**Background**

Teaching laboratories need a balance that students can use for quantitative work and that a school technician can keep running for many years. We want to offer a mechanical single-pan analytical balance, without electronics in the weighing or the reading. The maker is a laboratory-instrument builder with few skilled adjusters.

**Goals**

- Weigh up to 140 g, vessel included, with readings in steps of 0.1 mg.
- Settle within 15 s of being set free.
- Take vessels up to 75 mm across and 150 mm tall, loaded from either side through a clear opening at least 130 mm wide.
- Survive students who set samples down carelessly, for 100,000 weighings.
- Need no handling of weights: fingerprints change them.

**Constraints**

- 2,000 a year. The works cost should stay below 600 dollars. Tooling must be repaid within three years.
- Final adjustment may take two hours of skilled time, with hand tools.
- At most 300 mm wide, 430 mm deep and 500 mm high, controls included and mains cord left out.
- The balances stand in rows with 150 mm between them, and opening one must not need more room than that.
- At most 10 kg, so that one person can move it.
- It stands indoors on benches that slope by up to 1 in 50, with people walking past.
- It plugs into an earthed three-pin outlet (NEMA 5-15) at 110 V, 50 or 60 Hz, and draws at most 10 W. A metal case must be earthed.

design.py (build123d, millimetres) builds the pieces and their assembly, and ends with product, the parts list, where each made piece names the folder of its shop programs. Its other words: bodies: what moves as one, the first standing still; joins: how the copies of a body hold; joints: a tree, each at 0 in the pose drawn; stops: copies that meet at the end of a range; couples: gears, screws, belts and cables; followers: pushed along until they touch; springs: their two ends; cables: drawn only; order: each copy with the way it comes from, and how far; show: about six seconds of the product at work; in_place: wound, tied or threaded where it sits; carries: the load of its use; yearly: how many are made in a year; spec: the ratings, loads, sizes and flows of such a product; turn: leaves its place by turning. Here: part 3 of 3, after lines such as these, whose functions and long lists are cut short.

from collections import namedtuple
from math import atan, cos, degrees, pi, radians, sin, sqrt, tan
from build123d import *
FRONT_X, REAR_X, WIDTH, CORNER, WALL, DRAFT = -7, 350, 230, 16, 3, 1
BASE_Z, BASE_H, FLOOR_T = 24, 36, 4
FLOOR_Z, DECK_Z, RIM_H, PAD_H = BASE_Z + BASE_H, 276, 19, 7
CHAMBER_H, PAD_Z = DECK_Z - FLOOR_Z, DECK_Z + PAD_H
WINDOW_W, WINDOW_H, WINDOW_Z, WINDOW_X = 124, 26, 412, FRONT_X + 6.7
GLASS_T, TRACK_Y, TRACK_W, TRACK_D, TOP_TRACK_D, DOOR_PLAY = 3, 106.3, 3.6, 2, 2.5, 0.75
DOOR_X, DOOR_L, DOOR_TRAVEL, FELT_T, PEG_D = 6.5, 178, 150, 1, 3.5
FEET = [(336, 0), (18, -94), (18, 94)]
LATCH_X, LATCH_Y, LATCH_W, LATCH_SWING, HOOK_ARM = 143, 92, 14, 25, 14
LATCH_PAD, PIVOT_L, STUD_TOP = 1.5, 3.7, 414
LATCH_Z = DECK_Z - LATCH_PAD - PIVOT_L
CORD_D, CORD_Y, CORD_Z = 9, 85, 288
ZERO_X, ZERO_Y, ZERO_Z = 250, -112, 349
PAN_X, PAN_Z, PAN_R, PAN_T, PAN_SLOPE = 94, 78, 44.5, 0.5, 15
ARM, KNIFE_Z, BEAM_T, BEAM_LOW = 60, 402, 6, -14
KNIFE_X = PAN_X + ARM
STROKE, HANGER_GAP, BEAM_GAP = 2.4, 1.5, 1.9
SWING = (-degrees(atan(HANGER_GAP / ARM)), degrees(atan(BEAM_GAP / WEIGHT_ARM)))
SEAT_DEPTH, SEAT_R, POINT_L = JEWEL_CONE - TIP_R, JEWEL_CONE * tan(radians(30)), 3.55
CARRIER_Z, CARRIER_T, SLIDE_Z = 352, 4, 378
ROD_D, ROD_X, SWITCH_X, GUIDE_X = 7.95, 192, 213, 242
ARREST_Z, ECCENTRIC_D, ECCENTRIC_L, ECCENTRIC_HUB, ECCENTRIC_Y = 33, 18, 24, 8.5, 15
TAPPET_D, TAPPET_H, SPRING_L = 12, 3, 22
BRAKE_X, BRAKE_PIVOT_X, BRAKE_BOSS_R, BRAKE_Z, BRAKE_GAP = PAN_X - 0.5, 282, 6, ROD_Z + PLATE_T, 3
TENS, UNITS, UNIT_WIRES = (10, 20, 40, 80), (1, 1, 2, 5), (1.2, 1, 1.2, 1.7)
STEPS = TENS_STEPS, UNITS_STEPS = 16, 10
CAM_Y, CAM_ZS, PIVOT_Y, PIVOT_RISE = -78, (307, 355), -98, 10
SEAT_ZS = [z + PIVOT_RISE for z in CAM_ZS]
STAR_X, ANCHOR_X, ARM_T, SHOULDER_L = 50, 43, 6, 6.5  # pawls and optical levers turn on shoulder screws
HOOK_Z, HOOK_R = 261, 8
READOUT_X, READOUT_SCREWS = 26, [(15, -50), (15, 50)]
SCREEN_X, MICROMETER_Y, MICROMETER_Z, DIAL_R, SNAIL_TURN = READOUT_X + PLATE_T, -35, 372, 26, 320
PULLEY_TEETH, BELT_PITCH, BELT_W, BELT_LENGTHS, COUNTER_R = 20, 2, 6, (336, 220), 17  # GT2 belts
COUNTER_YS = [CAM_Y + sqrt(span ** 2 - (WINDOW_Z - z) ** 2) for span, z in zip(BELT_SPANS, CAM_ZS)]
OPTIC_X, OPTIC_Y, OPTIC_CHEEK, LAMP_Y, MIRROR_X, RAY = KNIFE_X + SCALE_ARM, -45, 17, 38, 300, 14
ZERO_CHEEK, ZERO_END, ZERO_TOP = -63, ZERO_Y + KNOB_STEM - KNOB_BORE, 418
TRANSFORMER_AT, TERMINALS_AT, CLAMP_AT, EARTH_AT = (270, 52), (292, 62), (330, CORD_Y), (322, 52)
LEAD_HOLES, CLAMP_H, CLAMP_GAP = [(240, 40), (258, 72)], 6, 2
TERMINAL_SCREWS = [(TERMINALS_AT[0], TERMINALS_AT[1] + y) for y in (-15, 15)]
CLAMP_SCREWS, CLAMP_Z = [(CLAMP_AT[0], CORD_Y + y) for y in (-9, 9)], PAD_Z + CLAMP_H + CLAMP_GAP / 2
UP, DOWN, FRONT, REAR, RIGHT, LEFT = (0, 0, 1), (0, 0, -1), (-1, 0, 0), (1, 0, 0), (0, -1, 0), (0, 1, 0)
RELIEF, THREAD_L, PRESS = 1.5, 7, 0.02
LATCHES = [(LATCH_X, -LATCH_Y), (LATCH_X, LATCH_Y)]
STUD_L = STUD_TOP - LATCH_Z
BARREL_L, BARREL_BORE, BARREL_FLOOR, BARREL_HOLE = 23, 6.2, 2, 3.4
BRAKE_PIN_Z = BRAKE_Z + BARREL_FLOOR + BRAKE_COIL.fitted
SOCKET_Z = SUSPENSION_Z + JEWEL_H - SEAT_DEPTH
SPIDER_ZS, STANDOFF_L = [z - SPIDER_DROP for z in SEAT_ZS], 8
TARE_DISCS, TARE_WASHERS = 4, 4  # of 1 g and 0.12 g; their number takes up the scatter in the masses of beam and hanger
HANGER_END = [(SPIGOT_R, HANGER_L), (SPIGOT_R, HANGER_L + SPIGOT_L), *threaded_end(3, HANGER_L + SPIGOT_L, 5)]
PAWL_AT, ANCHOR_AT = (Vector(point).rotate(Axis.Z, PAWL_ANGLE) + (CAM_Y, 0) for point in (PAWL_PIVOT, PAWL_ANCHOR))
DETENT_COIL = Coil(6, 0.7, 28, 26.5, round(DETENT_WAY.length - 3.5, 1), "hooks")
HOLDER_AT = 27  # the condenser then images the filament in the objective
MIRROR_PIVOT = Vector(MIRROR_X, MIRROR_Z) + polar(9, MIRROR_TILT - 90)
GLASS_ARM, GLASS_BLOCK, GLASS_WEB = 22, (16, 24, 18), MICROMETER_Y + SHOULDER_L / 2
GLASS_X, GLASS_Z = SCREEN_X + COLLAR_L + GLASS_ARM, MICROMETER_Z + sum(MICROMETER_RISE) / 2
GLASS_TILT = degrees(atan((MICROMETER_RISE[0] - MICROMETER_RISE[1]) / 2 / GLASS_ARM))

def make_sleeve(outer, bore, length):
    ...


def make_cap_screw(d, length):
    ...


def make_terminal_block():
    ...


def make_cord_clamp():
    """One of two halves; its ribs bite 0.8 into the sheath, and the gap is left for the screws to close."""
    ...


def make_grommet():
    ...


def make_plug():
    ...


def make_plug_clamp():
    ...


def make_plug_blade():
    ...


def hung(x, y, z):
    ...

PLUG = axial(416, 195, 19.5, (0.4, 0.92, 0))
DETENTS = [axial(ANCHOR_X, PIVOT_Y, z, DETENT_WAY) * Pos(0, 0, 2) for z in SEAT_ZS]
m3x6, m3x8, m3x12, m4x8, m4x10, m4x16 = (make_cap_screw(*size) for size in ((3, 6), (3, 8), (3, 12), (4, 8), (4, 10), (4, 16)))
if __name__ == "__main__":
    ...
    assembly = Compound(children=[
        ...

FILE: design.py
        Pos(*TERMINALS_AT, PAD_Z) * make_terminal_block(),  # Terminal block-1
        *[Pos(x, y, PAD_Z + 3) * m3x8 for x, y in TERMINAL_SCREWS],  # Wiring screw
        *[place * make_cord_clamp() for place in (Pos(*CLAMP_AT, PAD_Z), hung(*CLAMP_AT, 2 * CLAMP_Z - PAD_Z))],  # Cord clamp

        *[Pos(x, y, 2 * CLAMP_Z - PAD_Z) * make_cap_screw(3, 20) for x, y in CLAMP_SCREWS],  # Clamp screw
        Pos(*EARTH_AT, PAD_Z) * make_sleeve(9, 4.3, 1),  # Earth tag-1
        Pos(*EARTH_AT, PAD_Z + 1.5) * m4x8,  # Earth screw-1
        Pos(REAR_X - 3.6, CORD_Y, CORD_Z) * make_grommet(),  # Grommet-1
        PLUG * make_plug(),  # Plug-1
        PLUG * Pos(0, 0, -30) * make_plug_clamp(),  # Plug clamp-1
        *[PLUG * Pos(x, 4, 0) * make_plug_blade() for x in (-6.35, 6.35)],  # Plug blade
        PLUG * Pos(0, -8, 0) * make_sleeve(4.75, 0, 19),  # Plug earth pin-1
    ])


# ---------------------------------------------------------------- product

def copies(name, last, first=1):
    return [f"{name}-{n}" for n in range(first, last + 1)]

def made(material, finish, *names):
    return {name: {"folder": name.lower().replace(" ", "_"), "material": material, "finish": finish} for name in names}


def bought(what, *names, **more):
    return {name: {"bought": what, **more} for name in names}


def male(d, pitch, start, end):
    return {"male": True, "d": d, "pitch": pitch, "from": [0, 0, start], "to": [0, 0, end]}


def put(names, way=UP, travel=160, **more):
    return {"put": [names] if isinstance(names, str) else names, "from": way, "travel": travel, **more}


def steer(names, *path, **more):
    return {"put": [names] if isinstance(names, str) else names, "path": path, **more}


def by_door(n, name, *path):
    return steer(name, *path, (0, 180 * (-1) ** n, 0), aside={f"Door-{n}": (DOOR_TRAVEL, 0, 0)})


def group(name, first, *steps):
    return {"group": name, "steps": [{"put": [first]}, *steps]}


def joint(name, kind, on, at, axis, span=None, **more):
    return {"name": name, "type": kind, "on": on, "moves": name, "at": at, "axis": axis, **({"range": span} if span else {}), **more}


def cable(d, finish, *points):
    return {"d": d, "finish": finish, "through": [["frame", at, way] for at, way in points]}


def lead(n, aside):
    """A lead's way down through the deck to the transformer."""
    x, y = LEAD_HOLES[n]
    return [((x + aside, y, z), DOWN) for z in (PAD_Z, DECK_Z - 10)]


CREST = STROKE + 0.7  # the slide passes the eccentric's highest point on its way between two flats
DIALS = ("Tens", "Units")
RINGS = [*[f"Ring {mass} g" for mass in TENS], "Inner ring 1 g", "Outer ring 1 g", "Ring 2 g", "Ring 5 g"]
LIFTERS = [f"Lifter {letter}-{n}" for n in (1, 2) for letter in "ABCD"]
TARE_STACK = [*copies("Tare disc", TARE_DISCS), *copies("Tare washer", TARE_WASHERS), "Tare nut-1"]
CONTROLS = [("Tens knob-1", "Camshaft-1", FRONT), ("Units knob-1", "Camshaft-2", FRONT),
            ("Zero knob-1", "Zero shaft-1", RIGHT), ("Arrest lever-1", "Arrest shaft-1", LEFT), ("Micrometer knob-1", "Micrometer shaft-1", FRONT)]
DIAL_RANGES = [(-1, 361 - 360 / steps) for steps in STEPS]
HUBS = [*[(hub, f"Camshaft-{n}") for n, dial in enumerate(DIALS, 1) for hub in (f"{dial} star-1", f"Drive pulley-{n}")],
        *[(f"{name} snail-1", f"{name} shaft-1") for name in ("Zero", "Micrometer")]]
GLASS = {"material": "glass", "finish": "clear"}
STEEL = {"material": "stainless steel 420", "finish": "stainless steel"}
GREEN, PLUG_NAME = "#5f9a72 paint", "mains plug NEMA 5-15P 125 V 15 A with cord clamp"

pieces = {
    **made("aluminium A380", GREEN, "Base"),
    **made("aluminium A380", "black paint", "Deck", "Carrier"),
    **made("steel DC01", GREEN, "Housing", "Back wall"),
    **made("steel DC01", "zinc steel", "Optics bracket"),
    **made("ABS V0", "#c6bd94 plastic", "Hood"),
    **made("bakelite", "black plastic", "Foot wheel", "Zero knob", "Tens knob", "Units knob", "Micrometer knob", "Arrest lever"),
    **made("acetal (POM)", "white plastic", *[f"{dial} {kind}" for dial in DIALS for kind in ("drum", "star", "counter")],
           "Drive pulley", "Zero snail", "Micrometer snail"),
    **made("aluminium 6063-T6", "aluminium", "Post"),
    **made("aluminium 6061-T6", "aluminium", "Beam", "Column", "Damper cup", "Damper piston", "Lamp tube", "Mirror post"),
    **made("aluminium 5052-H32", "aluminium", "Rating plate", "Cam frame", "Zero bracket", "Arrest slide", "Brake arm", "Arrest bar",
           "Suspension plate", "Damper arm", "Lamp bracket", "Readout plate", "Glass bracket", "Glass lever", "Mirror lever"),
    **made("brass C360", "brass", "Counterweight", "Eccentric", "Brake pin", "Brake barrel"),
    **made("stainless steel 303", "stainless steel", "Hood stud", "Latch pivot", "Push rod", "Tappet", "Arrest shaft", "Camshaft", "Lever pin",
           "Zero shaft", "Micrometer shaft", "Hanger rod"),
    **made("stainless steel 304", "stainless steel", "Latch", "Pawl", "Stirrup", "Tare disc", "Ring carrier", "Hook", "Bow", "Pan", *RINGS,
           *[f"Lifter {letter}" for letter in "ABCD"]),
    **made("spring steel", "steel", "Return spring", "Detent spring", "Brake spring"),
    **bought("ISO4762 M3x6", "Damper screw", "Optics screw", "Readout screw"),
    **bought("ISO4762 M3x8", "Wiring screw"),
    **bought("ISO4762 M3x20", "Clamp screw"),
    **bought("ISO4762 M3x25", "Brake screw"),
    **bought("ISO4762 M3x12", "Post screw"),
    **bought("ISO4762 M4x8", "Cup screw", "Transformer screw", "Earth screw"),
    **bought("ISO4762 M4x10", "Case screw", "Carrier screw", "Bracket screw", "Mirror screw"),
    **bought("ISO4762 M4x16", "Column screw"),
    **bought("ISO7045 M4x40", "Weight stud"),
    **bought("ISO7380 M4x10", "Frame screw"),
    **bought("ISO4017 M6x35", "Foot bolt"),
    **bought("ISO4017 M5x12", "Rod bolt"),
    **bought("ISO4026 M3x4", "Set screw"),
    **bought("ISO4026 M4x6", "Eccentric screw"),
    **bought("ISO4035 M3", "Jam nut"),
    **bought("ISO4032 M3", "Lock nut", "Hanger nut", "Piston nut", "Tare nut"),
    **bought("ISO7089 M3", "Tare washer"),
    **bought("STUD M3x18", "Tare stud", material="stainless steel A286", finish="stainless steel"),  # hard enough to clinch in 304
    **bought("ISO4035 M10x0.75", "Switch nut"),
    **bought("ISO4035 M12x1", "Tube nut"),
    **bought("DIN466 M3", "Trim nut"),
    **bought("ROD M3x20", "Trim stud"),
    **bought("ISO2338 3x14", "Cross pin"),
    **bought("ISO2338 3x6", "Stop pin"),
    **bought("ISO2338 4x32", "Guide pin"),
    **bought("grooved pin with neck DIN 1469 3 x 14", "Anchor pin", material="steel", finish="zinc steel"),
    **bought("shoulder screw 4 x 6.5, M3 x 4", "Pivot screw", threads=[male(3, 0.5, 0, -4)], material="stainless steel 303", finish="stainless steel"),
    **bought("hexagon standoff M3 x 8, male and female", "Standoff", material="stainless steel 303", finish="stainless steel",
             threads=[{**male(3, 0.5, 0, 6), "male": False}, male(3, 0.5, STANDOFF_L, STANDOFF_L + 6)]),
    **{f"{dial} belt": {"bought": f"timing belt {length}-2GT-6", "material": "rubber", "finish": "black rubber"} for dial, length in zip(DIALS, BELT_LENGTHS)},
    **bought("CLINCH M4", "Clinch nut"),
    **bought("INSERT M4x8", "Insert"),
    **bought("DIN137 M6", "Wave washer"),
    **bought("ISO7089 M6", "Washer"),
    **bought("DIN6799 5", "E clip"),
    **bought("DIN6799 3.2", "Camshaft clip", "Pin clip"),
    **bought("push-on knob spring clip for 6 x 4.5 D shaft", "Knob spring", material="spring steel", finish="blackened steel"),
    **bought("toothed lock washer DIN 6798 M4", "Toothed washer", material="spring steel", finish="zinc steel"),
    **bought("self-adhesive foam strip 3 x 3, squeezed to 2", "Glazing strip", material="foam", finish="black rubber"),
    **bought("wave spring washer 6.4 x 12 x 0.15, free height 1.5, 20 N at 0.6", "Friction spring", material="spring steel", finish="blackened steel"),
    **bought("wave spring washer 6.4 x 12 x 0.2, free height 1.6, 40 N at 0.8", "Shaft spring", material="spring steel", finish="blackened steel"),
    **bought("self-adhesive felt strip 3 x 1", "Felt strip", material="felt", finish="#6b5226 plastic"),
    **bought("rubber cord 3.5, 6 long", "Door peg", material="rubber", finish="black rubber"),
    **bought("nylon spacer 4.2 x 7 x 5", "Lever spacer", material="PA6", finish="white plastic"),
    **bought("nylon spacer 6.2 x 10 x 45", "Drum spacer", material="PA6", finish="white plastic"),
    **bought("hardened pivot screw M3 x 12, tip radius 0.3", "Front pin", threads=[male(3, 0.5, -POINT_L, -12)], **STEEL),
    **bought("hardened pivot screw M3 x 30, tip radius 0.3", "Suspension pin", "Beam pin", threads=[male(3, 0.5, -POINT_L, -30)], **STEEL),
    **bought("hardened pivot pin 3 x 6.4 with collar and knurled shank, tip radius 0.3", "Stirrup pin", **STEEL),
    **bought("sapphire cone jewel 6 x 4, 60 degrees", "Jewel", **GLASS),
    **bought("sapphire vee block 6 x 6 x 4, 60 degrees", "Vee jewel", **GLASS),
    **bought("float glass 3 mm, edges ground", "Front pane", **GLASS),
    **bought("float glass 3 mm, edges polished, with ground finger hollow", "Door", **GLASS),
    **bought("float glass 1.5 mm", "Window pane", **GLASS),
    **bought("heat-absorbing glass KG1 16 x 16 x 2", "Heat filter", **GLASS),
    **bought("ground-glass screen with forked index", "Screen", material="glass", finish="light grey plastic"),
    **bought("sapphire knife edge 6 x 6 x 11", "Knife", **GLASS),
    **bought("sapphire bearing flat 8 x 12 x 3", "Bearing flat", **GLASS),
    **bought("glass graticule 13 x 1, 130 divisions of 0.03", "Graduated plate", **GLASS),
    **bought("condenser lens 13.8, f 12", "Condenser", **GLASS),
    **bought("plane-parallel optical window N-BK7 24 x 18 x 16", "Micrometer glass", **GLASS),
    **bought("projection lens f 6 in M12 x 0.5 barrel", "Objective", threads=[male(12, 0.5, 0, 14)], **GLASS),
    **bought("lens lock nut M12 x 0.5", "Focus nut", threads=[{**male(12, 0.5, 0, 2.5), "male": False}], material="brass", finish="brass"),
    **bought("front-surface mirror 24 x 24 x 2", "Mirror", material="glass", finish="chrome"),
    **bought("circular spirit level 15 x 8", "Spirit level", material="acrylic", finish="clear"),
    **bought("bulb 6 V 3 W BA9s", "Bulb", **GLASS),
    **bought("lamp holder BA9s", "Lamp holder", material="bakelite", finish="black plastic"),
    **bought("plunger switch 250 V 2 A, shrouded terminals, closes after 1.5 mm of 4 mm travel", "Switch", "Switch plunger", material="bakelite", finish="black plastic"),
    **bought("transformer 110 V to 6 V 8 VA with thermal fuse and flying leads", "Transformer", material="steel", finish="dark grey paint", grams=350),
    **bought("finger-safe terminal block 2-way 250 V with 0.25 A fuse", "Terminal block", material="bakelite", finish="black plastic"),
    **bought("ribbed cord clamp saddle for 8 to 10 mm cord", "Cord clamp", material="PA6", finish="white plastic"),
    **bought("earth ring terminal M4", "Earth tag", material="brass", finish="brass"),
    **bought("wedge-shaped rubber grommet for 9 mm cord", "Grommet", material="rubber", finish="black rubber"),
    **bought("rubber grommet, bore 6, for a 10 mm hole in 4 mm plate", "Lead grommet", material="rubber", finish="black rubber"),
    **bought(PLUG_NAME, "Plug", material="bakelite", finish="black plastic"),
    **bought(PLUG_NAME, "Plug clamp", material="steel", finish="zinc steel"),
    **bought(PLUG_NAME, "Plug blade", "Plug earth pin", material="brass", finish="chrome"),
}
for name in ("Damper screw", "Piston nut", "Weight stud", "Trim stud", "Trim nut", "Jam nut", "Hanger nut", "Tare washer", "Tare nut"):
    pieces[name].update(material="stainless steel 304", finish="stainless steel")  # fasteners that swing are non-magnetic
for name in ("Tens knob", "Units knob"):
    pieces[name]["folder"] = "zero_knob"
pieces["Switch"]["threads"] = [male(10, 0.75, 0, 18)]
pieces["Hood stud"]["threads"] = [male(4, 0.7, STUD_L + RELIEF, STUD_L + THREAD_L)]
pieces["Latch pivot"]["threads"] = [male(4, 0.7, PIVOT_L + RELIEF, PIVOT_L + THREAD_L)]
pieces["Deck"]["threads"] = [{"male": False, "d": 4, "pitch": 0.7, "from": [x, y, -LATCH_PAD], "to": [x, y, FLOOR_T + LATCH_PAD]} for x, y in LATCHES]
pieces["Base"]["threads"] = [{"male": False, "d": 4, "pitch": 0.7, "from": [BRAKE_PIVOT_X, 0, BRAKE_Z - BASE_Z], "to": [BRAKE_PIVOT_X, 0, BRAKE_Z - BASE_Z + 8]}]
pieces["Tappet"]["threads"] = [male(5, 0.8, RELIEF, THREAD_L)]
pieces["Push rod"]["threads"] = [{**male(5, 0.8, 0, 11), "male": False}]
pieces["Hook"]["threads"] = [male(3, 0.5, SPIDER_ZS[0] - 7 - HOOK_Z, SPIDER_ZS[0] + 7 - HOOK_Z)]
pieces["Hanger rod"]["threads"] = [{**male(3, 0.5, 0, 8), "male": False}, male(3, 0.5, HANGER_END[-3][1], HANGER_END[-1][1])]


def cam_steps(n):
    """Drum, camshaft and pawl of tier n; all of it slides in."""
    dial = DIALS[n - 1]
    return [
        put(f"{dial} drum-1"), put(f"Drum spacer-{n}"),
        group(f"camshaft {n}", f"Camshaft-{n}", put(f"{dial} star-1", FRONT), put(f"Drive pulley-{n}", FRONT)),
        put(f"@camshaft {n}", FRONT), put(f"Camshaft clip-{n}", RIGHT),
        group(f"pawl {n}", f"Pawl-{n}", put(f"Anchor pin-{n}", FRONT)), put(f"@pawl {n}", FRONT), put(f"Pivot screw-{n}", FRONT),
    ]


def lifter_steps(n):
    return [
        *[put(lifter) for lifter in LIFTERS[4 * n - 4:4 * n]], put(copies("Lever spacer", 8 * n, 8 * n - 7)),
        put(f"Lever pin-{n}", FRONT), put(copies("Pin clip", 2 * n, 2 * n - 1), RIGHT), put(f"Detent spring-{n}", FRONT),
    ]


def fine_steps(n, name, inside, outside, clip_from):
    """Stop, snail and friction shaft of the zero knob or the micrometer."""
    return [
        put(f"Stop pin-{n + 2}", inside), group(f"{name} shaft", f"{name} shaft-1", put(f"{name} snail-1", inside)), put(f"@{name} shaft", inside),
        put(f"Friction spring-{n}", outside), put(f"Washer-{n}", outside), put(f"E clip-{n}", clip_from),
    ]


product = {
    "name": "Single-pan analytical balance",
    "yearly": 2000,
    "pieces": pieces,
    "bodies": {
        "frame": [],
        **{f"door {n}": [f"Door-{n}"] for n in (1, 2)},
        **{f"latch {n}": [f"Latch-{n}"] for n in (1, 2)},
        **{f"foot {n}": [f"Foot wheel-{n}", f"Foot bolt-{n}"] for n in (1, 2, 3)},
        **{name.lower(): [f"{name} knob-1", f"{name} shaft-1", f"{name} snail-1", f"E clip-{n}", f"Washer-{n}", f"Knob spring-{2 * n + 1}"]
           for n, name in enumerate(("Zero", "Micrometer"), 1)},
        "mirror": ["Mirror lever-1", "Mirror-3"],
        "glass": ["Glass lever-1", "Micrometer glass-1"],
        "arrest": ["Arrest lever-1", "Arrest shaft-1", "Eccentric-1", "Eccentric screw-1", "Cross pin-1", "Knob spring-4"],
        "slide": ["Push rod-1", "Tappet-1", "Arrest slide-1", "Rod bolt-1", "Front pin-1",
                  *copies("Suspension pin", 3), *copies("Beam pin", 2), *copies("Lock nut", 6)],
        "brake": ["Brake arm-1", "Brake barrel-1"],
        "brake pin": ["Brake pin-1", "Brake screw-1"],
        "plunger": ["Switch plunger-1"],
        "beam": ["Beam-1", "Arrest bar-1", "Weight stud-1", "Graduated plate-1", "Vee jewel-1",
                 "Damper arm-1", "Damper piston-1", "Piston nut-1", *copies("Damper screw", 3),
                 *[copy for name in ("Knife", "Jewel", "Counterweight", "Trim stud", "Trim nut", "Jam nut") for copy in copies(name, 2)]],
        "suspension": ["Suspension plate-1", "Bearing flat-2", *copies("Jewel", 7, 3)],
        "hanger": ["Stirrup-1", "Hanger rod-1", "Hook-1", *copies("Stirrup pin", 2), *copies("Hanger nut", 2), *copies("Ring carrier", 2),
                   "Standoff-1", "Tare stud-1", *TARE_STACK],
        "pan": ["Bow-1", "Pan-1"],
        **{dial.lower(): [f"{dial} knob-1", f"{dial} drum-1", f"{dial} star-1", f"Camshaft-{n}", f"Drum spacer-{n}", f"Drive pulley-{n}", f"Knob spring-{n}"]
           for n, dial in enumerate(DIALS, 1)},
        **{f"detent {n}": [f"Pawl-{n}", f"Anchor pin-{n}"] for n in (1, 2)},
        **{f"counter {n}": [f"{dial} counter-1"] for n, dial in enumerate(DIALS, 1)},
        **{f"lifter {n}": [lifter] for n, lifter in enumerate(LIFTERS, 1)},
        **{f"ring {n}": [f"{ring}-1"] for n, ring in enumerate(RINGS, 1)},
    },
    "joins": [
        ["Back wall-1", "Housing-1", "weld"], ["Bow-1", "Pan-1", "weld"],  # spot welds
        ["Hood-1", "Deck-1", "rests"],  # and is held down by the latches
        *[[f"Foot wheel-{n}", f"Foot bolt-{n}", "overmould"] for n in (1, 2, 3)],
        *[[nut, "Housing-1", "press"] for nut in copies("Clinch nut", 8)],
        *[[f"{name}-{n}", seat, "press"] for n in (1, 2)
          for name, seat in (("Insert", "Hood-1"), ("Stop pin", "Cam frame-1"), ("Anchor pin", f"Pawl-{n}"), ("Door peg", "Base-1"))],
        *[[hub, shaft, "press"] for hub, shaft in HUBS],
        *[[f"Knob spring-{n}", other, how] for n, (knob, shaft, _) in enumerate(CONTROLS, 1) for other, how in ((knob, "glue"), (shaft, "clamp"))],
        *[[pin, "Stirrup-1", "press"] for pin in (*copies("Stirrup pin", 2), "Tare stud-1")],
        ["Cross pin-1", "Eccentric-1", "press"], ["Guide pin-1", "Carrier-1", "press"], ["Brake barrel-1", "Brake arm-1", "press"],
        ["Stop pin-3", "Zero bracket-1", "press"], ["Stop pin-4", "Readout plate-1", "press"],
        *[[f"Jewel-{n}", "Arrest bar-1" if n < 3 else "Suspension plate-1", "glue"] for n in range(1, 8)],
        *[[part, seat, "glue"] for part, seat in (
            ("Rating plate-1", "Base-1"), ("Spirit level-1", "Base-1"), ("Window pane-1", "Hood-1"), ("Grommet-1", "Deck-1"),
            ("Glazing strip-1", "Base-1"), ("Glazing strip-2", "Deck-1"), ("Felt strip-1", "Post-1"), ("Felt strip-2", "Post-2"),
            ("Knife-1", "Beam-1"), ("Knife-2", "Beam-1"), ("Graduated plate-1", "Beam-1"), ("Vee jewel-1", "Beam-1"), ("Arrest bar-1", "Beam-1"),
            ("Bearing flat-1", "Carrier-1"), ("Bearing flat-2", "Suspension plate-1"), ("Condenser-1", "Lamp tube-1"),
            ("Mirror-1", "Mirror post-1"), ("Mirror-2", "Mirror post-2"), ("Mirror-3", "Mirror lever-1"), ("Heat filter-1", "Optics bracket-1"),
            ("Screen-1", "Readout plate-1"), ("Micrometer glass-1", "Glass lever-1"))],
        *[[part, seat, "glue"] for part, seat in (  # thread locker
            ("Trim stud-1", "Beam-1"), ("Trim stud-2", "Beam-1"), ("Latch pivot-1", "Deck-1"), ("Latch pivot-2", "Deck-1"),
            ("Latch pivot-3", "Base-1"), ("Tappet-1", "Push rod-1"), ("Brake screw-1", "Brake pin-1"))],
    ],
    "joints": [
        *[joint(f"door {n}", "slide", "frame", (DOOR_X, y, FLOOR_Z), REAR, (0, DOOR_TRAVEL)) for n, y in ((1, -TRACK_Y), (2, TRACK_Y))],
        *[joint(f"latch {n}", "hinge", "frame", (*LATCHES[n - 1], LATCH_Z), axis, (0, LATCH_SWING), holds_by=[f"Wave washer-{n}", f"Latch-{n}"])
          for n, axis in ((1, DOWN), (2, UP))],
        # in levelling the foot stays on the bench and the case rises
        *[joint(f"foot {n}", "screw", "frame", (x, y, BASE_Z), UP, (-13 * 360, 8 * 360), pitch=1, lifted=True, comes_out=True) for n, (x, y) in enumerate(FEET, 1)],
        joint("zero", "hinge", "frame", (ZERO_X, ZERO_CHEEK, ZERO_Z), LEFT, (-SNAIL_TURN / 2, SNAIL_TURN / 2), holds_by=["Friction spring-1", "Washer-1"]),
        joint("mirror", "hinge", "frame", (MIRROR_PIVOT.X, ZERO_CHEEK, MIRROR_PIVOT.Y), LEFT, (-2, 2)),
        joint("micrometer", "hinge", "frame", (READOUT_X, MICROMETER_Y, MICROMETER_Z), REAR, (0, SNAIL_TURN), holds_by=["Friction spring-2", "Washer-2"]),
        joint("glass", "hinge", "frame", (GLASS_X, GLASS_WEB, GLASS_Z), LEFT, (-2 * GLASS_TILT - 0.2, 0.2)),
        joint("arrest", "hinge", "frame", (ROD_X, 0, ARREST_Z), LEFT, (0, 180), holds_by=["Tappet-1", "Eccentric-1"]),
        joint("slide", "slide", "frame", (ROD_X, 0, CARRIER_Z), UP, (0, CREST)),
        joint("brake", "hinge", "frame", (BRAKE_PIVOT_X - BRAKE_BOSS_R, 0, BRAKE_Z), LEFT, (0, 2.3)),
        joint("brake pin", "slide", "brake", (BRAKE_X, 0, BRAKE_PIN_Z), UP, (-3.5, 0)),
        joint("plunger", "slide", "frame", (SWITCH_X, 0, SLIDE_Z), UP, (0, CREST + 0.1)),
        # the beam rocks on its knife, and three pins lift it off
        joint("beam", "turn-slide", "frame", (KNIFE_X, 0, KNIFE_Z), UP, {"slide": (0, CREST - BEAM_GAP), "turn": SWING}, about=LEFT, lifts_off=True, holds_by="load"),
        joint("suspension", "slide", "slide", (PAN_X, 0, KNIFE_Z), UP, (-HANGER_GAP, HANGER_GAP), lifts_off=True),
        # the stirrup rocks on its two points and lifts off them; the range is that of use
        joint("hanger", "turn-slide", "suspension", (PAN_X, 0, SOCKET_Z), UP, {"slide": (0, 0.5), "turn": (-0.8, 0.8)},
              about=REAR, lifts_off=True, holds_by="load"),
        joint("pan", "ball", "hanger", (PAN_X, 0, HOOK_Z + 1.5), UP, slack=True),
        *[joint(dial.lower(), "hinge", "frame", (PAN_X, CAM_Y, CAM_ZS[n - 1]), REAR, DIAL_RANGES[n - 1], holds_by=[f"Pawl-{n}", f"{dial} star-1"])
          for n, dial in enumerate(DIALS, 1)],
        *[joint(f"detent {n}", "hinge", "frame", (STAR_X, PAWL_AT.X, z + PAWL_AT.Y), FRONT, (-0.5, 14)) for n, z in enumerate(CAM_ZS, 1)],
        *[joint(f"counter {n}", "hinge", "frame", (READOUT_X, y, WINDOW_Z), REAR) for n, y in enumerate(COUNTER_YS, 1)],
        *[joint(f"lifter {n + 1}", "hinge", "frame", (PAN_X, PIVOT_Y, SEAT_ZS[n // 4]), REAR, (0, 6.2)) for n in range(8)],
        # a dialled ring is tipped off the hanger about its lifter's pin
        *[joint(f"ring {n + 1}", "hinge", "hanger", (PAN_X, PIVOT_Y, SEAT_ZS[n // 4]), REAR, (0, 4.5), lifts_off=True) for n in range(8)],
    ],
    "stops": [
        *[{"joint": f"door {n}", "at": at, "between": [f"Door-{n}", other]} for n in (1, 2) for at, other in ((0, f"Felt strip-{n}"), (DOOR_TRAVEL, f"Door peg-{n}"))],
        *[{"joint": f"latch {n}", "at": at, "between": [f"Latch-{n}", other]} for n in (1, 2) for at, other in ((0, f"Hood stud-{n}"), (LATCH_SWING, "Deck-1"))],
        *[{"joint": "arrest", "at": at, "between": ["Cross pin-1", "Base-1"]} for at in (0, 180)],
        *[{"joint": dial.lower(), "at": at, "between": [f"{dial} star-1", f"Stop pin-{n}"]} for n, dial in enumerate(DIALS, 1) for at in DIAL_RANGES[n - 1]],
        *[{"joint": "zero", "at": at, "between": ["Zero snail-1", "Stop pin-3"]} for at in (-SNAIL_TURN / 2, SNAIL_TURN / 2)],
        *[{"joint": "micrometer", "at": at, "between": ["Micrometer snail-1", "Stop pin-4"]} for at in (0, SNAIL_TURN)],
        {"joint": "brake pin", "at": 0, "between": ["Brake screw-1", "Brake barrel-1"]},
        {"joint": "beam.turn", "at": SWING[1], "between": ["Jewel-1", "Beam pin-1"]},
        {"joint": "suspension", "at": -HANGER_GAP, "between": ["Jewel-5", "Suspension pin-3"]},
    ],
    "couples": [{"follows": f"counter {n}", "drive": dial.lower(), "between": [f"{dial} counter-1", f"Drive pulley-{n}"], "belt": f"{dial} belt-1"}
                for n, dial in enumerate(DIALS, 1)],
    "followers": [
        {"joint": "slide", "between": ["Tappet-1", "Eccentric-1"], "toward": -1},
        {"joint": "brake", "between": ["Brake arm-1", "Tappet-1"], "toward": -1},
        {"joint": "plunger", "between": ["Switch plunger-1", "Arrest slide-1"], "toward": 1},
        *[{"joint": "beam.slide", "between": pair, "toward": -1}
          for pair in (["Jewel-1", "Beam pin-1"], ["Jewel-2", "Beam pin-2"], ["Vee jewel-1", "Front pin-1"])],
        {"joint": "suspension", "between": ["Bearing flat-2", "Knife-2"], "toward": -1},
        {"joint": "brake pin", "between": ["Brake pin-1", "Pan-1"], "toward": 1},
        {"joint": "mirror", "between": ["Mirror lever-1", "Zero snail-1"], "toward": -1},
        {"joint": "glass", "between": ["Glass lever-1", "Micrometer snail-1"], "toward": -1},
        *[{"joint": f"detent {n}", "between": [f"Pawl-{n}", f"{dial} star-1"], "toward": -1} for n, dial in enumerate(DIALS, 1)],
        *[{"joint": f"lifter {n + 1}", "between": [LIFTERS[n], f"{DIALS[n // 4]} drum-1"], "toward": -1} for n in range(8)],
        *[{"joint": f"ring {n + 1}", "between": [f"{RINGS[n]}-1", LIFTERS[n]], "toward": -1} for n in range(8)],
    ],

    "springs": [
        {"copy": "Return spring-1", "from": ["brake", (ROD_X, 0, BRAKE_Z)], "to": ["frame", (ROD_X, 0, BRAKE_Z + SPRING_L)]},
        {"copy": "Brake spring-1", "from": ["brake", (BRAKE_X, 0, BRAKE_Z + BARREL_FLOOR)], "to": ["brake pin", (BRAKE_X, 0, BRAKE_PIN_Z)]},
        *[{"copy": f"Detent spring-{n}", "from": ["frame", place.position], "to": [f"detent {n}", (place * Pos(0, 0, DETENT_COIL.fitted)).position]}
          for n, place in enumerate(DETENTS, 1)],
    ],
    "cables": [
        cable(CORD_D, "black rubber", ((323, CORD_Y, CLAMP_Z), REAR), ((335, CORD_Y, CLAMP_Z), REAR), ((346, CORD_Y, CORD_Z), REAR), ((360, 81, 266), DOWN), ((358, 67, 177), DOWN),
              ((366, 69, 112), (0.2, 0.1, -1)), ((385, 83, 56), (0.4, 0.5, -0.8)), ((409, 135, 10), (0.1, 1, -0.2)), ((385, 180, 5), (-1, 0.8, 0)),
              ((310, 193, 5), FRONT), ((262, 130, 5), RIGHT), ((305, 62, 5), REAR), ((361, 109, 5), (0.6, 0.8, 0)),
              ((PLUG * Pos(0, 0, -34)).position, (0.4, 0.92, 0))),
        cable(2.5, "black rubber", ((323, CORD_Y, CLAMP_Z), FRONT), ((301, 57, 290), FRONT)),  # live
        cable(2.5, "white plastic", ((323, CORD_Y, CLAMP_Z), FRONT), ((301, 67, 290), FRONT)),  # neutral
        cable(2.5, "green plastic", ((323, CORD_Y, CLAMP_Z), FRONT), ((322, 70, 305), (1, -1, 0)), ((337, 56, 293), DOWN),
              ((EARTH_AT[0] + 4.5, EARTH_AT[1], PAD_Z + 1), FRONT)),  # earth, the longest core
        cable(2, "black rubber", ((283, 57, 290), FRONT), ((258, 52, 298), (-1, -0.5, 0)), ((232, 12, 305), (-1, -1, 0.3)), ((SWITCH_X + 4, 0, CARRIER_Z - 25), UP)),
        cable(2, "black rubber", ((SWITCH_X - 4, 0, CARRIER_Z - 25), DOWN), *lead(0, -1.5), ((262, 20, 95), DOWN), ((262, 31, 82), LEFT)),
        cable(2, "white plastic", ((283, 67, 290), FRONT), ((256, 58, 292), (-1, -1, 0)), *lead(0, 1.5), ((278, 20, 95), DOWN), ((278, 31, 82), LEFT)),
        *[cable(1.6, "red plastic", ((OPTIC_X + 4 * s, LAMP_Y + HOLDER_AT + 23, KNIFE_Z), LEFT), ((OPTIC_X + 4 * s, 98, 385), DOWN), *lead(1, 1.5 * s),
                ((TRANSFORMER_AT[0] + 4 * s, 68, FLOOR_Z + 34), DOWN)) for s in (-1, 1)],
    ],
    "order": [
        {"put": ["Base-1"]},
        put("Rating plate-1", REAR), put(["Spirit level-1", "Transformer-1"]), put(copies("Transformer screw", 2)),
        group("rod", "Push rod-1", put("Tappet-1", DOWN),
              group("brake", "Brake arm-1", put("Brake barrel-1"), put("Brake spring-1"), put("Brake pin-1"), put("Brake screw-1", DOWN)),
              put("@brake", UP, 350), put("Return spring-1", UP, 350)),
        put("@rod", DOWN, 380), put("Latch pivot-3", DOWN),
        group("eccentric", "Eccentric-1", put("Cross pin-1", REAR)), put("@eccentric", DOWN), put(copies("Shaft spring", 2), DOWN),
        put("Arrest shaft-1", LEFT), put("Eccentric screw-1", DOWN),
        group("housing", "Housing-1", steer(copies("Clinch nut", 4), (0, 0, 5), (-170, 0, 0)),
              steer(copies("Clinch nut", 8, 5), (0, 0, -5), (-170, 0, 0)), put("Back wall-1", FRONT)),
        put("@housing", UP, 330), put(copies("Toothed washer", 4), DOWN), put(copies("Case screw", 4), DOWN),
        put(copies("Post", 2)), put(copies("Post screw", 2), DOWN), put(["Glazing strip-1", *copies("Felt strip", 2)], UP, 230), put("Front pane-1", UP, 230),
        *[step for n in (1, 2, 3) for step in (group(f"foot {n}", f"Foot bolt-{n}", put(f"Foot wheel-{n}", DOWN)), put(f"@foot {n}", DOWN))],
        group("deck", "Deck-1", put(copies("Column", 3)), put(copies("Lead grommet", 2), DOWN), put(copies("Toothed washer", 11, 9), DOWN),
              put(["Glazing strip-2", *copies("Column screw", 3)], DOWN)),
        put("@deck"), put(copies("Toothed washer", 8, 5)), put(copies("Case screw", 8, 5) + copies("Post screw", 4, 3)),
        put(copies("Door", 2), REAR, 360), put(copies("Door peg", 2), DOWN),
        put(["Terminal block-1", "Cord clamp-1", "Earth tag-1", "Grommet-1"]), put(["Cord clamp-2", "Toothed washer-15"]),
        put([*copies("Wiring screw", 2), *copies("Clamp screw", 2), "Earth screw-1"]),
        group("zero", "Zero bracket-1", *fine_steps(1, "Zero", LEFT, RIGHT, REAR),
              group("mirror", "Mirror lever-1", put("Mirror-3")), put("@mirror", LEFT), put("Pivot screw-3", LEFT),
              group("post 2", "Mirror post-2", put("Mirror-2", LEFT)), put("@post 2", LEFT), put("Mirror screw-2", RIGHT)),
        group("lamp", "Lamp bracket-1", put("Lamp tube-1", LEFT), put("Tube nut-1", RIGHT), put("Condenser-1", LEFT),
              group("bulb", "Lamp holder-1", put("Bulb-1", RIGHT, turn={"at": (OPTIC_X, 0, KNIFE_Z), "axis": RIGHT, "angle": 40})),
              put("@bulb", LEFT), put("Set screw-1")),
        group("cam frame", "Cam frame-1", put(copies("Stop pin", 2), FRONT), *cam_steps(1)),
        put("@cam frame"), put("@zero"), put("@lamp"), put(copies("Frame screw", 3) + copies("Bracket screw", 4)),
        *lifter_steps(1),
        group("hanger", "Hanger rod-1", put("Ring carrier-1", DOWN), group("hook", "Hook-1", put("Hanger nut-1")), put("@hook", DOWN),
              *[put(f"{ring}-1") for ring in RINGS[:4]]),
        put("@hanger"),
        *cam_steps(2), *lifter_steps(2),
        put("Ring carrier-2"), put("Standoff-1"), put([f"{ring}-1" for ring in RINGS[4:]]),
        group("readout", "Readout plate-1", put("Screen-1", REAR), *fine_steps(2, "Micrometer", REAR, FRONT, RIGHT),
              put([f"{dial} counter-1" for dial in DIALS], FRONT), put(copies("Pivot screw", 6, 5), FRONT),
              put("Glass bracket-1"), put(copies("Readout screw", 2), REAR),
              group("glass", "Glass lever-1", put("Micrometer glass-1", RIGHT)), put("@glass"), put("Pivot screw-4", RIGHT)),
        put("@readout"), put(copies("Bracket screw", 6, 5)), *[{"put": [f"{dial} belt-1"], "in_place": "wound"} for dial in DIALS],
        group("carrier", "Carrier-1", put(["Bearing flat-1", "Guide pin-1", "Optics bracket-1"]), put(copies("Optics screw", 2)),
              put(["Switch-1", "Switch plunger-1"], DOWN), put("Switch nut-1"), put("Objective-1", RIGHT), put("Heat filter-1", LEFT),
              steer("Focus nut-1", (0, 9, 0), (0, 0, 60)),
              group("post 1", "Mirror post-1", put("Mirror-1", LEFT)), put("@post 1", RIGHT), put("Mirror screw-1")),
        # the carrier goes down over the push rod, which lines it up
        put("@carrier"), put(copies("Toothed washer", 14, 12)), put(copies("Carrier screw", 3)), put("Damper cup-1"), put("Cup screw-1"),
        group("slide", "Arrest slide-1", put([*copies("Suspension pin", 3), *copies("Beam pin", 2), "Front pin-1"]), put(copies("Lock nut", 6))),
        put("@slide"), put("Rod bolt-1"),
        group("beam", "Beam-1", put(["Knife-1", "Vee jewel-1"], DOWN), put(["Knife-2", "Trim stud-2", "Arrest bar-1"]),
              put(["Weight stud-1", *copies("Jewel", 2)]), put("Counterweight-1", DOWN), put("Counterweight-2", DOWN), put("Graduated plate-1", RIGHT),
              *[steer(f"{name}-1", (15, 0, 0), (0, 0, 30)) for name in ("Trim stud", "Trim nut", "Jam nut")], put("Trim nut-2"), put("Jam nut-2"),
              group("piston", "Damper piston-1", put("Damper arm-1"), put("Damper screw-3"), put("Piston nut-1", DOWN)),
              put("@piston"), put(copies("Damper screw", 2))),
        put("@beam"),
        group("suspension", "Suspension plate-1", put(copies("Jewel", 7, 3)), put("Bearing flat-2", DOWN)), put("@suspension"),
        group("stirrup", "Stirrup-1", steer([*copies("Stirrup pin", 2), "Tare stud-1"], (0, 0, -20), (0, 30, 0))),
        steer("@stirrup", (0, 0, 6.5), (-25, 0, 0), (0, 0, 100)), steer("Hanger nut-2", (0, 0, 4.2), (-90, 90, 0)), *[put(part) for part in TARE_STACK],
        group("pan", "Pan-1", steer("Bow-1", (0, 0, -12), (0, -60, 0))), by_door(1, "@pan", (0, 0, 8), (0, -14, 0), (-12, 0, 0)),
        group("hood", "Hood-1", put(copies("Insert", 2), DOWN), put(copies("Hood stud", 2), DOWN), put("Window pane-1", FRONT)),
        put("@hood", UP, 180),
        *[step for n in (1, 2) for step in (
            by_door(n, f"Wave washer-{n}", (0, 0, -20)),
            by_door(n, f"Latch-{n}", (0, 6 * (-1) ** n, 0), (0, 0, -20), (-20, 0, 0)), by_door(n, f"Latch pivot-{n}", (0, 0, -20)))],
        *[step for n, (knob, _, way) in enumerate(CONTROLS, 1)
          for step in (group(f"knob {n}", f"Knob spring-{n}", put(knob, way)), put(f"@knob {n}", way))],
        put(["Plug-1", "Plug clamp-1", *copies("Plug blade", 2), "Plug earth pin-1"]),
    ],
    "show": [
        {"move": {"zero": 30}, "light": True, "seconds": 0.4},
        {"move": {"arrest": 90}, "seconds": 0.5},
        {"move": {"door 1": DOOR_TRAVEL}, "seconds": 1},
        {"move": {"door 1": 0}, "seconds": 0.8},
        {"move": {"arrest": 180}, "light": True, "seconds": 0.5},
        {"move": {"tens": 5 * 360 / TENS_STEPS, "units": 7 * 360 / UNITS_STEPS}, "light": True, "seconds": 1.5},
        {"move": {"arrest": 0}, "light": True, "seconds": 0.8},
        {"move": {"beam.turn": -0.6}, "light": True, "seconds": 0.6},
        {"move": {"beam.turn": 0.3}, "light": True, "seconds": 0.5},
        {"move": {"micrometer": 200}, "light": True, "seconds": 0.8},
    ],
    "carries": [{"on": ["Pan-1"], "newtons": 1.6}],
    "spec": {"volts": 110, "watts": 8, "grams": 8200},
}
